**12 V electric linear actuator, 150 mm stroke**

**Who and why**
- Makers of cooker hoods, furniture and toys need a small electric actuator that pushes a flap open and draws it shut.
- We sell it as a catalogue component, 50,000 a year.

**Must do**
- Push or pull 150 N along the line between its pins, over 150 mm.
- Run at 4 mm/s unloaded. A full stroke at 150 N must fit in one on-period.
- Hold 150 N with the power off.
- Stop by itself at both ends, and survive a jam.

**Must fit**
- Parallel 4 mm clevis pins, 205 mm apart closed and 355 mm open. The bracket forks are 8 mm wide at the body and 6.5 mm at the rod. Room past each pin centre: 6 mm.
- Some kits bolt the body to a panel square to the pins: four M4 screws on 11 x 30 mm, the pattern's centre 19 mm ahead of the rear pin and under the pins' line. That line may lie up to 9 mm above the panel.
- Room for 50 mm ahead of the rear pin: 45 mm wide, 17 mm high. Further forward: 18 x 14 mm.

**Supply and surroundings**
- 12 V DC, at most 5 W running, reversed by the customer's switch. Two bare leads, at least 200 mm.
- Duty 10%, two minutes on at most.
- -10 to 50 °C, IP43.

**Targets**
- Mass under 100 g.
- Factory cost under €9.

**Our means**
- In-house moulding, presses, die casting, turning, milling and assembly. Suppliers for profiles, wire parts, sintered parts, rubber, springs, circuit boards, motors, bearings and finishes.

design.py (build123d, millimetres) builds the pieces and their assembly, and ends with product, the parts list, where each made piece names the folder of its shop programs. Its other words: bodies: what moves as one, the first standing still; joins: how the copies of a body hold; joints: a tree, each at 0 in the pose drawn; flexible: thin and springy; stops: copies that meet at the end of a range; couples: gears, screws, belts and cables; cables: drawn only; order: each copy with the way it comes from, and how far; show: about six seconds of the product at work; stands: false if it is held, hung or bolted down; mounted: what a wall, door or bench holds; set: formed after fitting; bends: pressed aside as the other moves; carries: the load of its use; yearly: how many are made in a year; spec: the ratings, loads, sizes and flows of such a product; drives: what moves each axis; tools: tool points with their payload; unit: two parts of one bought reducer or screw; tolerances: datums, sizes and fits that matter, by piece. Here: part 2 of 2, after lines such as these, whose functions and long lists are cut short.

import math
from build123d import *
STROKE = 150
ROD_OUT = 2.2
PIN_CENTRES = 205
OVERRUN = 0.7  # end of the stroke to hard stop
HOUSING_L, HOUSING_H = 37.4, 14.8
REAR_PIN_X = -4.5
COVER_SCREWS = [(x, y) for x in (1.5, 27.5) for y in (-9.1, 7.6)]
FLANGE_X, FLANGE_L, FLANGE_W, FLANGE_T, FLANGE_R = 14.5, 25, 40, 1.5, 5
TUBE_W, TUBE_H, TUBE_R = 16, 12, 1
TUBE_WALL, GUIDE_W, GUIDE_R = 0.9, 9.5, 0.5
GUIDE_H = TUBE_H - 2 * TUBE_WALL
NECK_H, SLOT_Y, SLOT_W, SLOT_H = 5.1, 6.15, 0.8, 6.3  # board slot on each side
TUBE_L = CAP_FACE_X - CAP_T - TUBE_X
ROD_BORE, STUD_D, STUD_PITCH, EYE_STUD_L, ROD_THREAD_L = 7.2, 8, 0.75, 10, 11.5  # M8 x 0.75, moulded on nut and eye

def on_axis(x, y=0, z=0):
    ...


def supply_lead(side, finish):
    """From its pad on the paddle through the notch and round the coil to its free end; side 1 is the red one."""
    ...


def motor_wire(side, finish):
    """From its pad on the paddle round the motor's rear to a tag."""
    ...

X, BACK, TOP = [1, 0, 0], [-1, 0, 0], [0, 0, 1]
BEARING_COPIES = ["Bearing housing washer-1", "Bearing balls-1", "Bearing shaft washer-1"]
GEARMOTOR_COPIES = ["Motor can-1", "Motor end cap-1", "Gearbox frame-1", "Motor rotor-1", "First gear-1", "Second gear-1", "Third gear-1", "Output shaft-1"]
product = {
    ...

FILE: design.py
    # One rail: 12 V DC from the user's reversing switch, 0.32 A at 150 N and 0.68 A while it starts, on two 24 AWG leads to J1 of the limit board.
    # Red on plus extends: red lead - D2 - J2.1 - red 28 AWG wire - motor - black wire - J2.2 - Q1 - R1 - black lead. Retracting takes D1, Q2 and R2.
    # Q1 or Q2 (60 V, 2.3 A) latches off above 0.47 A, or when the wiper, which carries 0.1 mA, reaches its end pads. Reversing the supply frees it.
    # There is no brake, encoder or stop button.
    "cables": [supply_lead(1, "#d0282c plastic"), supply_lead(-1, "black plastic"), motor_wire(1, "#d0282c plastic"), motor_wire(-1, "black plastic")],
    # The limit board ends the range. If a limit fails, the nut meets the front rib or the screw's head, and the board switches off on the current.
    "stops": [{"joint": "stroke", "at": -ROD_OUT - OVERRUN, "between": ["Drive nut-1", "Housing base-1"]},
              {"joint": "stroke", "at": STROKE - ROD_OUT + OVERRUN, "between": ["Drive nut-1", "Lead screw-1"]}],
    "tools": [{"on": "Rod eye-1", "at": on_axis(REAR_PIN_X + PIN_CENTRES + ROD_OUT), "payload_kg": 15}],  # lifted along the rod
    "carries": [{"on": ["Rod eye-1"], "newtons": 150, "way": BACK}, {"on": ["Rod eye-1"], "newtons": 150, "way": X}],
    "order": [
        {"group": "hub", "steps": [
            {"put": ["Coupling-1"]},
            {"put": BEARING_COPIES, "from": X, "travel": 10},  # greased
            {"put": ["Retaining ring-1"], "from": TOP, "travel": 8},
        ]},
        {"group": "rod", "steps": [
            {"put": ["Rod-1"]},
            {"put": ["Rod eye-1"], "from": X, "travel": EYE_STUD_L + 3},
        ]},
        {"group": "ram", "steps": [
            {"put": ["Drive nut-1"]},
            {"put": ["Lead screw-1"], "from": X, "travel": 20},  # greased and screwed in, spigot first
            {"put": ["@hub"], "from": BACK, "travel": 6},
            {"put": ["Cross pin-1"], "from": TOP, "travel": 8},
            {"put": ["@rod"], "from": X, "travel": 165},
            {"put": ["Wiper-1"], "from": [0, -1, 0], "travel": 5},  # onto the nut's stakes, which are then set
        ]},
        {"group": "drive", "steps": [
            {"put": ["Outer tube-1"]},
            {"put": ["Limit board-1"], "from": BACK, "travel": 170},
            {"put": ["@ram"], "from": X, "travel": 170},  # the wiper's fingers trail
            {"put": ["Front cap-1"], "from": X, "travel": 22},
            {"put": ["Cap pin-1"], "from": TOP, "travel": 5},
            {"put": ["Cap pin-2"], "from": [0, 0, -1], "travel": 5},
            {"put": GEARMOTOR_COPIES, "from": BACK, "travel": 30},
        ]},
        {"put": ["Housing base-1"]},
        {"put": ["@drive"], "from": TOP, "travel": 20},  # built in a nest, and lifted by tube and gearmotor together
        {"put": ["Lead grommet-1"], "from": TOP, "travel": 10},  # threaded on the leads before they are soldered, and laid in with them
        {"put": ["Housing cover-1"], "from": TOP, "travel": 15},
        {"put": [f"Cover screw-{k + 1}" for k in range(len(COVER_SCREWS))], "from": TOP, "travel": 15},
        {"put": ["Label-1"], "from": TOP, "travel": 5},
    ],
    "show": [{"move": {"stroke": STROKE - ROD_OUT}, "seconds": 3, "steady": True}, {"move": {"stroke": 0}, "seconds": 3, "steady": True}],
    # The tube is ordered as a precision profile: its flats seat in the housing, and its guide carries the nut's land.
    "tolerances": {"Outer tube": {"features": [{"at": [TUBE_L / 2, y, z], "place": 0.04} for side in (1, -1) for y, z in (
        (0, side * TUBE_H / 2), (0, side * GUIDE_H / 2), (side * GUIDE_W / 2, (NECK_H + GUIDE_H) / 4))]}},
    "stands": False,
    "mounted": ["Housing base-1"],
    "spec": {"grams": 72,
             "size": [214 + ROD_OUT, FLANGE_W, HOUSING_H], "volts": 12, "watts": 5, "ip": 43, "celsius": [-10, 50],
             "work": [{"drive": "spindle", "by": "motor", "out": "stroke", "travel": STROKE, "newtons": 150, "rated": 105}],  # N mm at 5 W
             "loads": [{"on": "Rod eye-1", "newtons": 360, "way": BACK}, {"on": "Rod eye-1", "newtons": 360, "way": X}]},  # the motor's stall
}
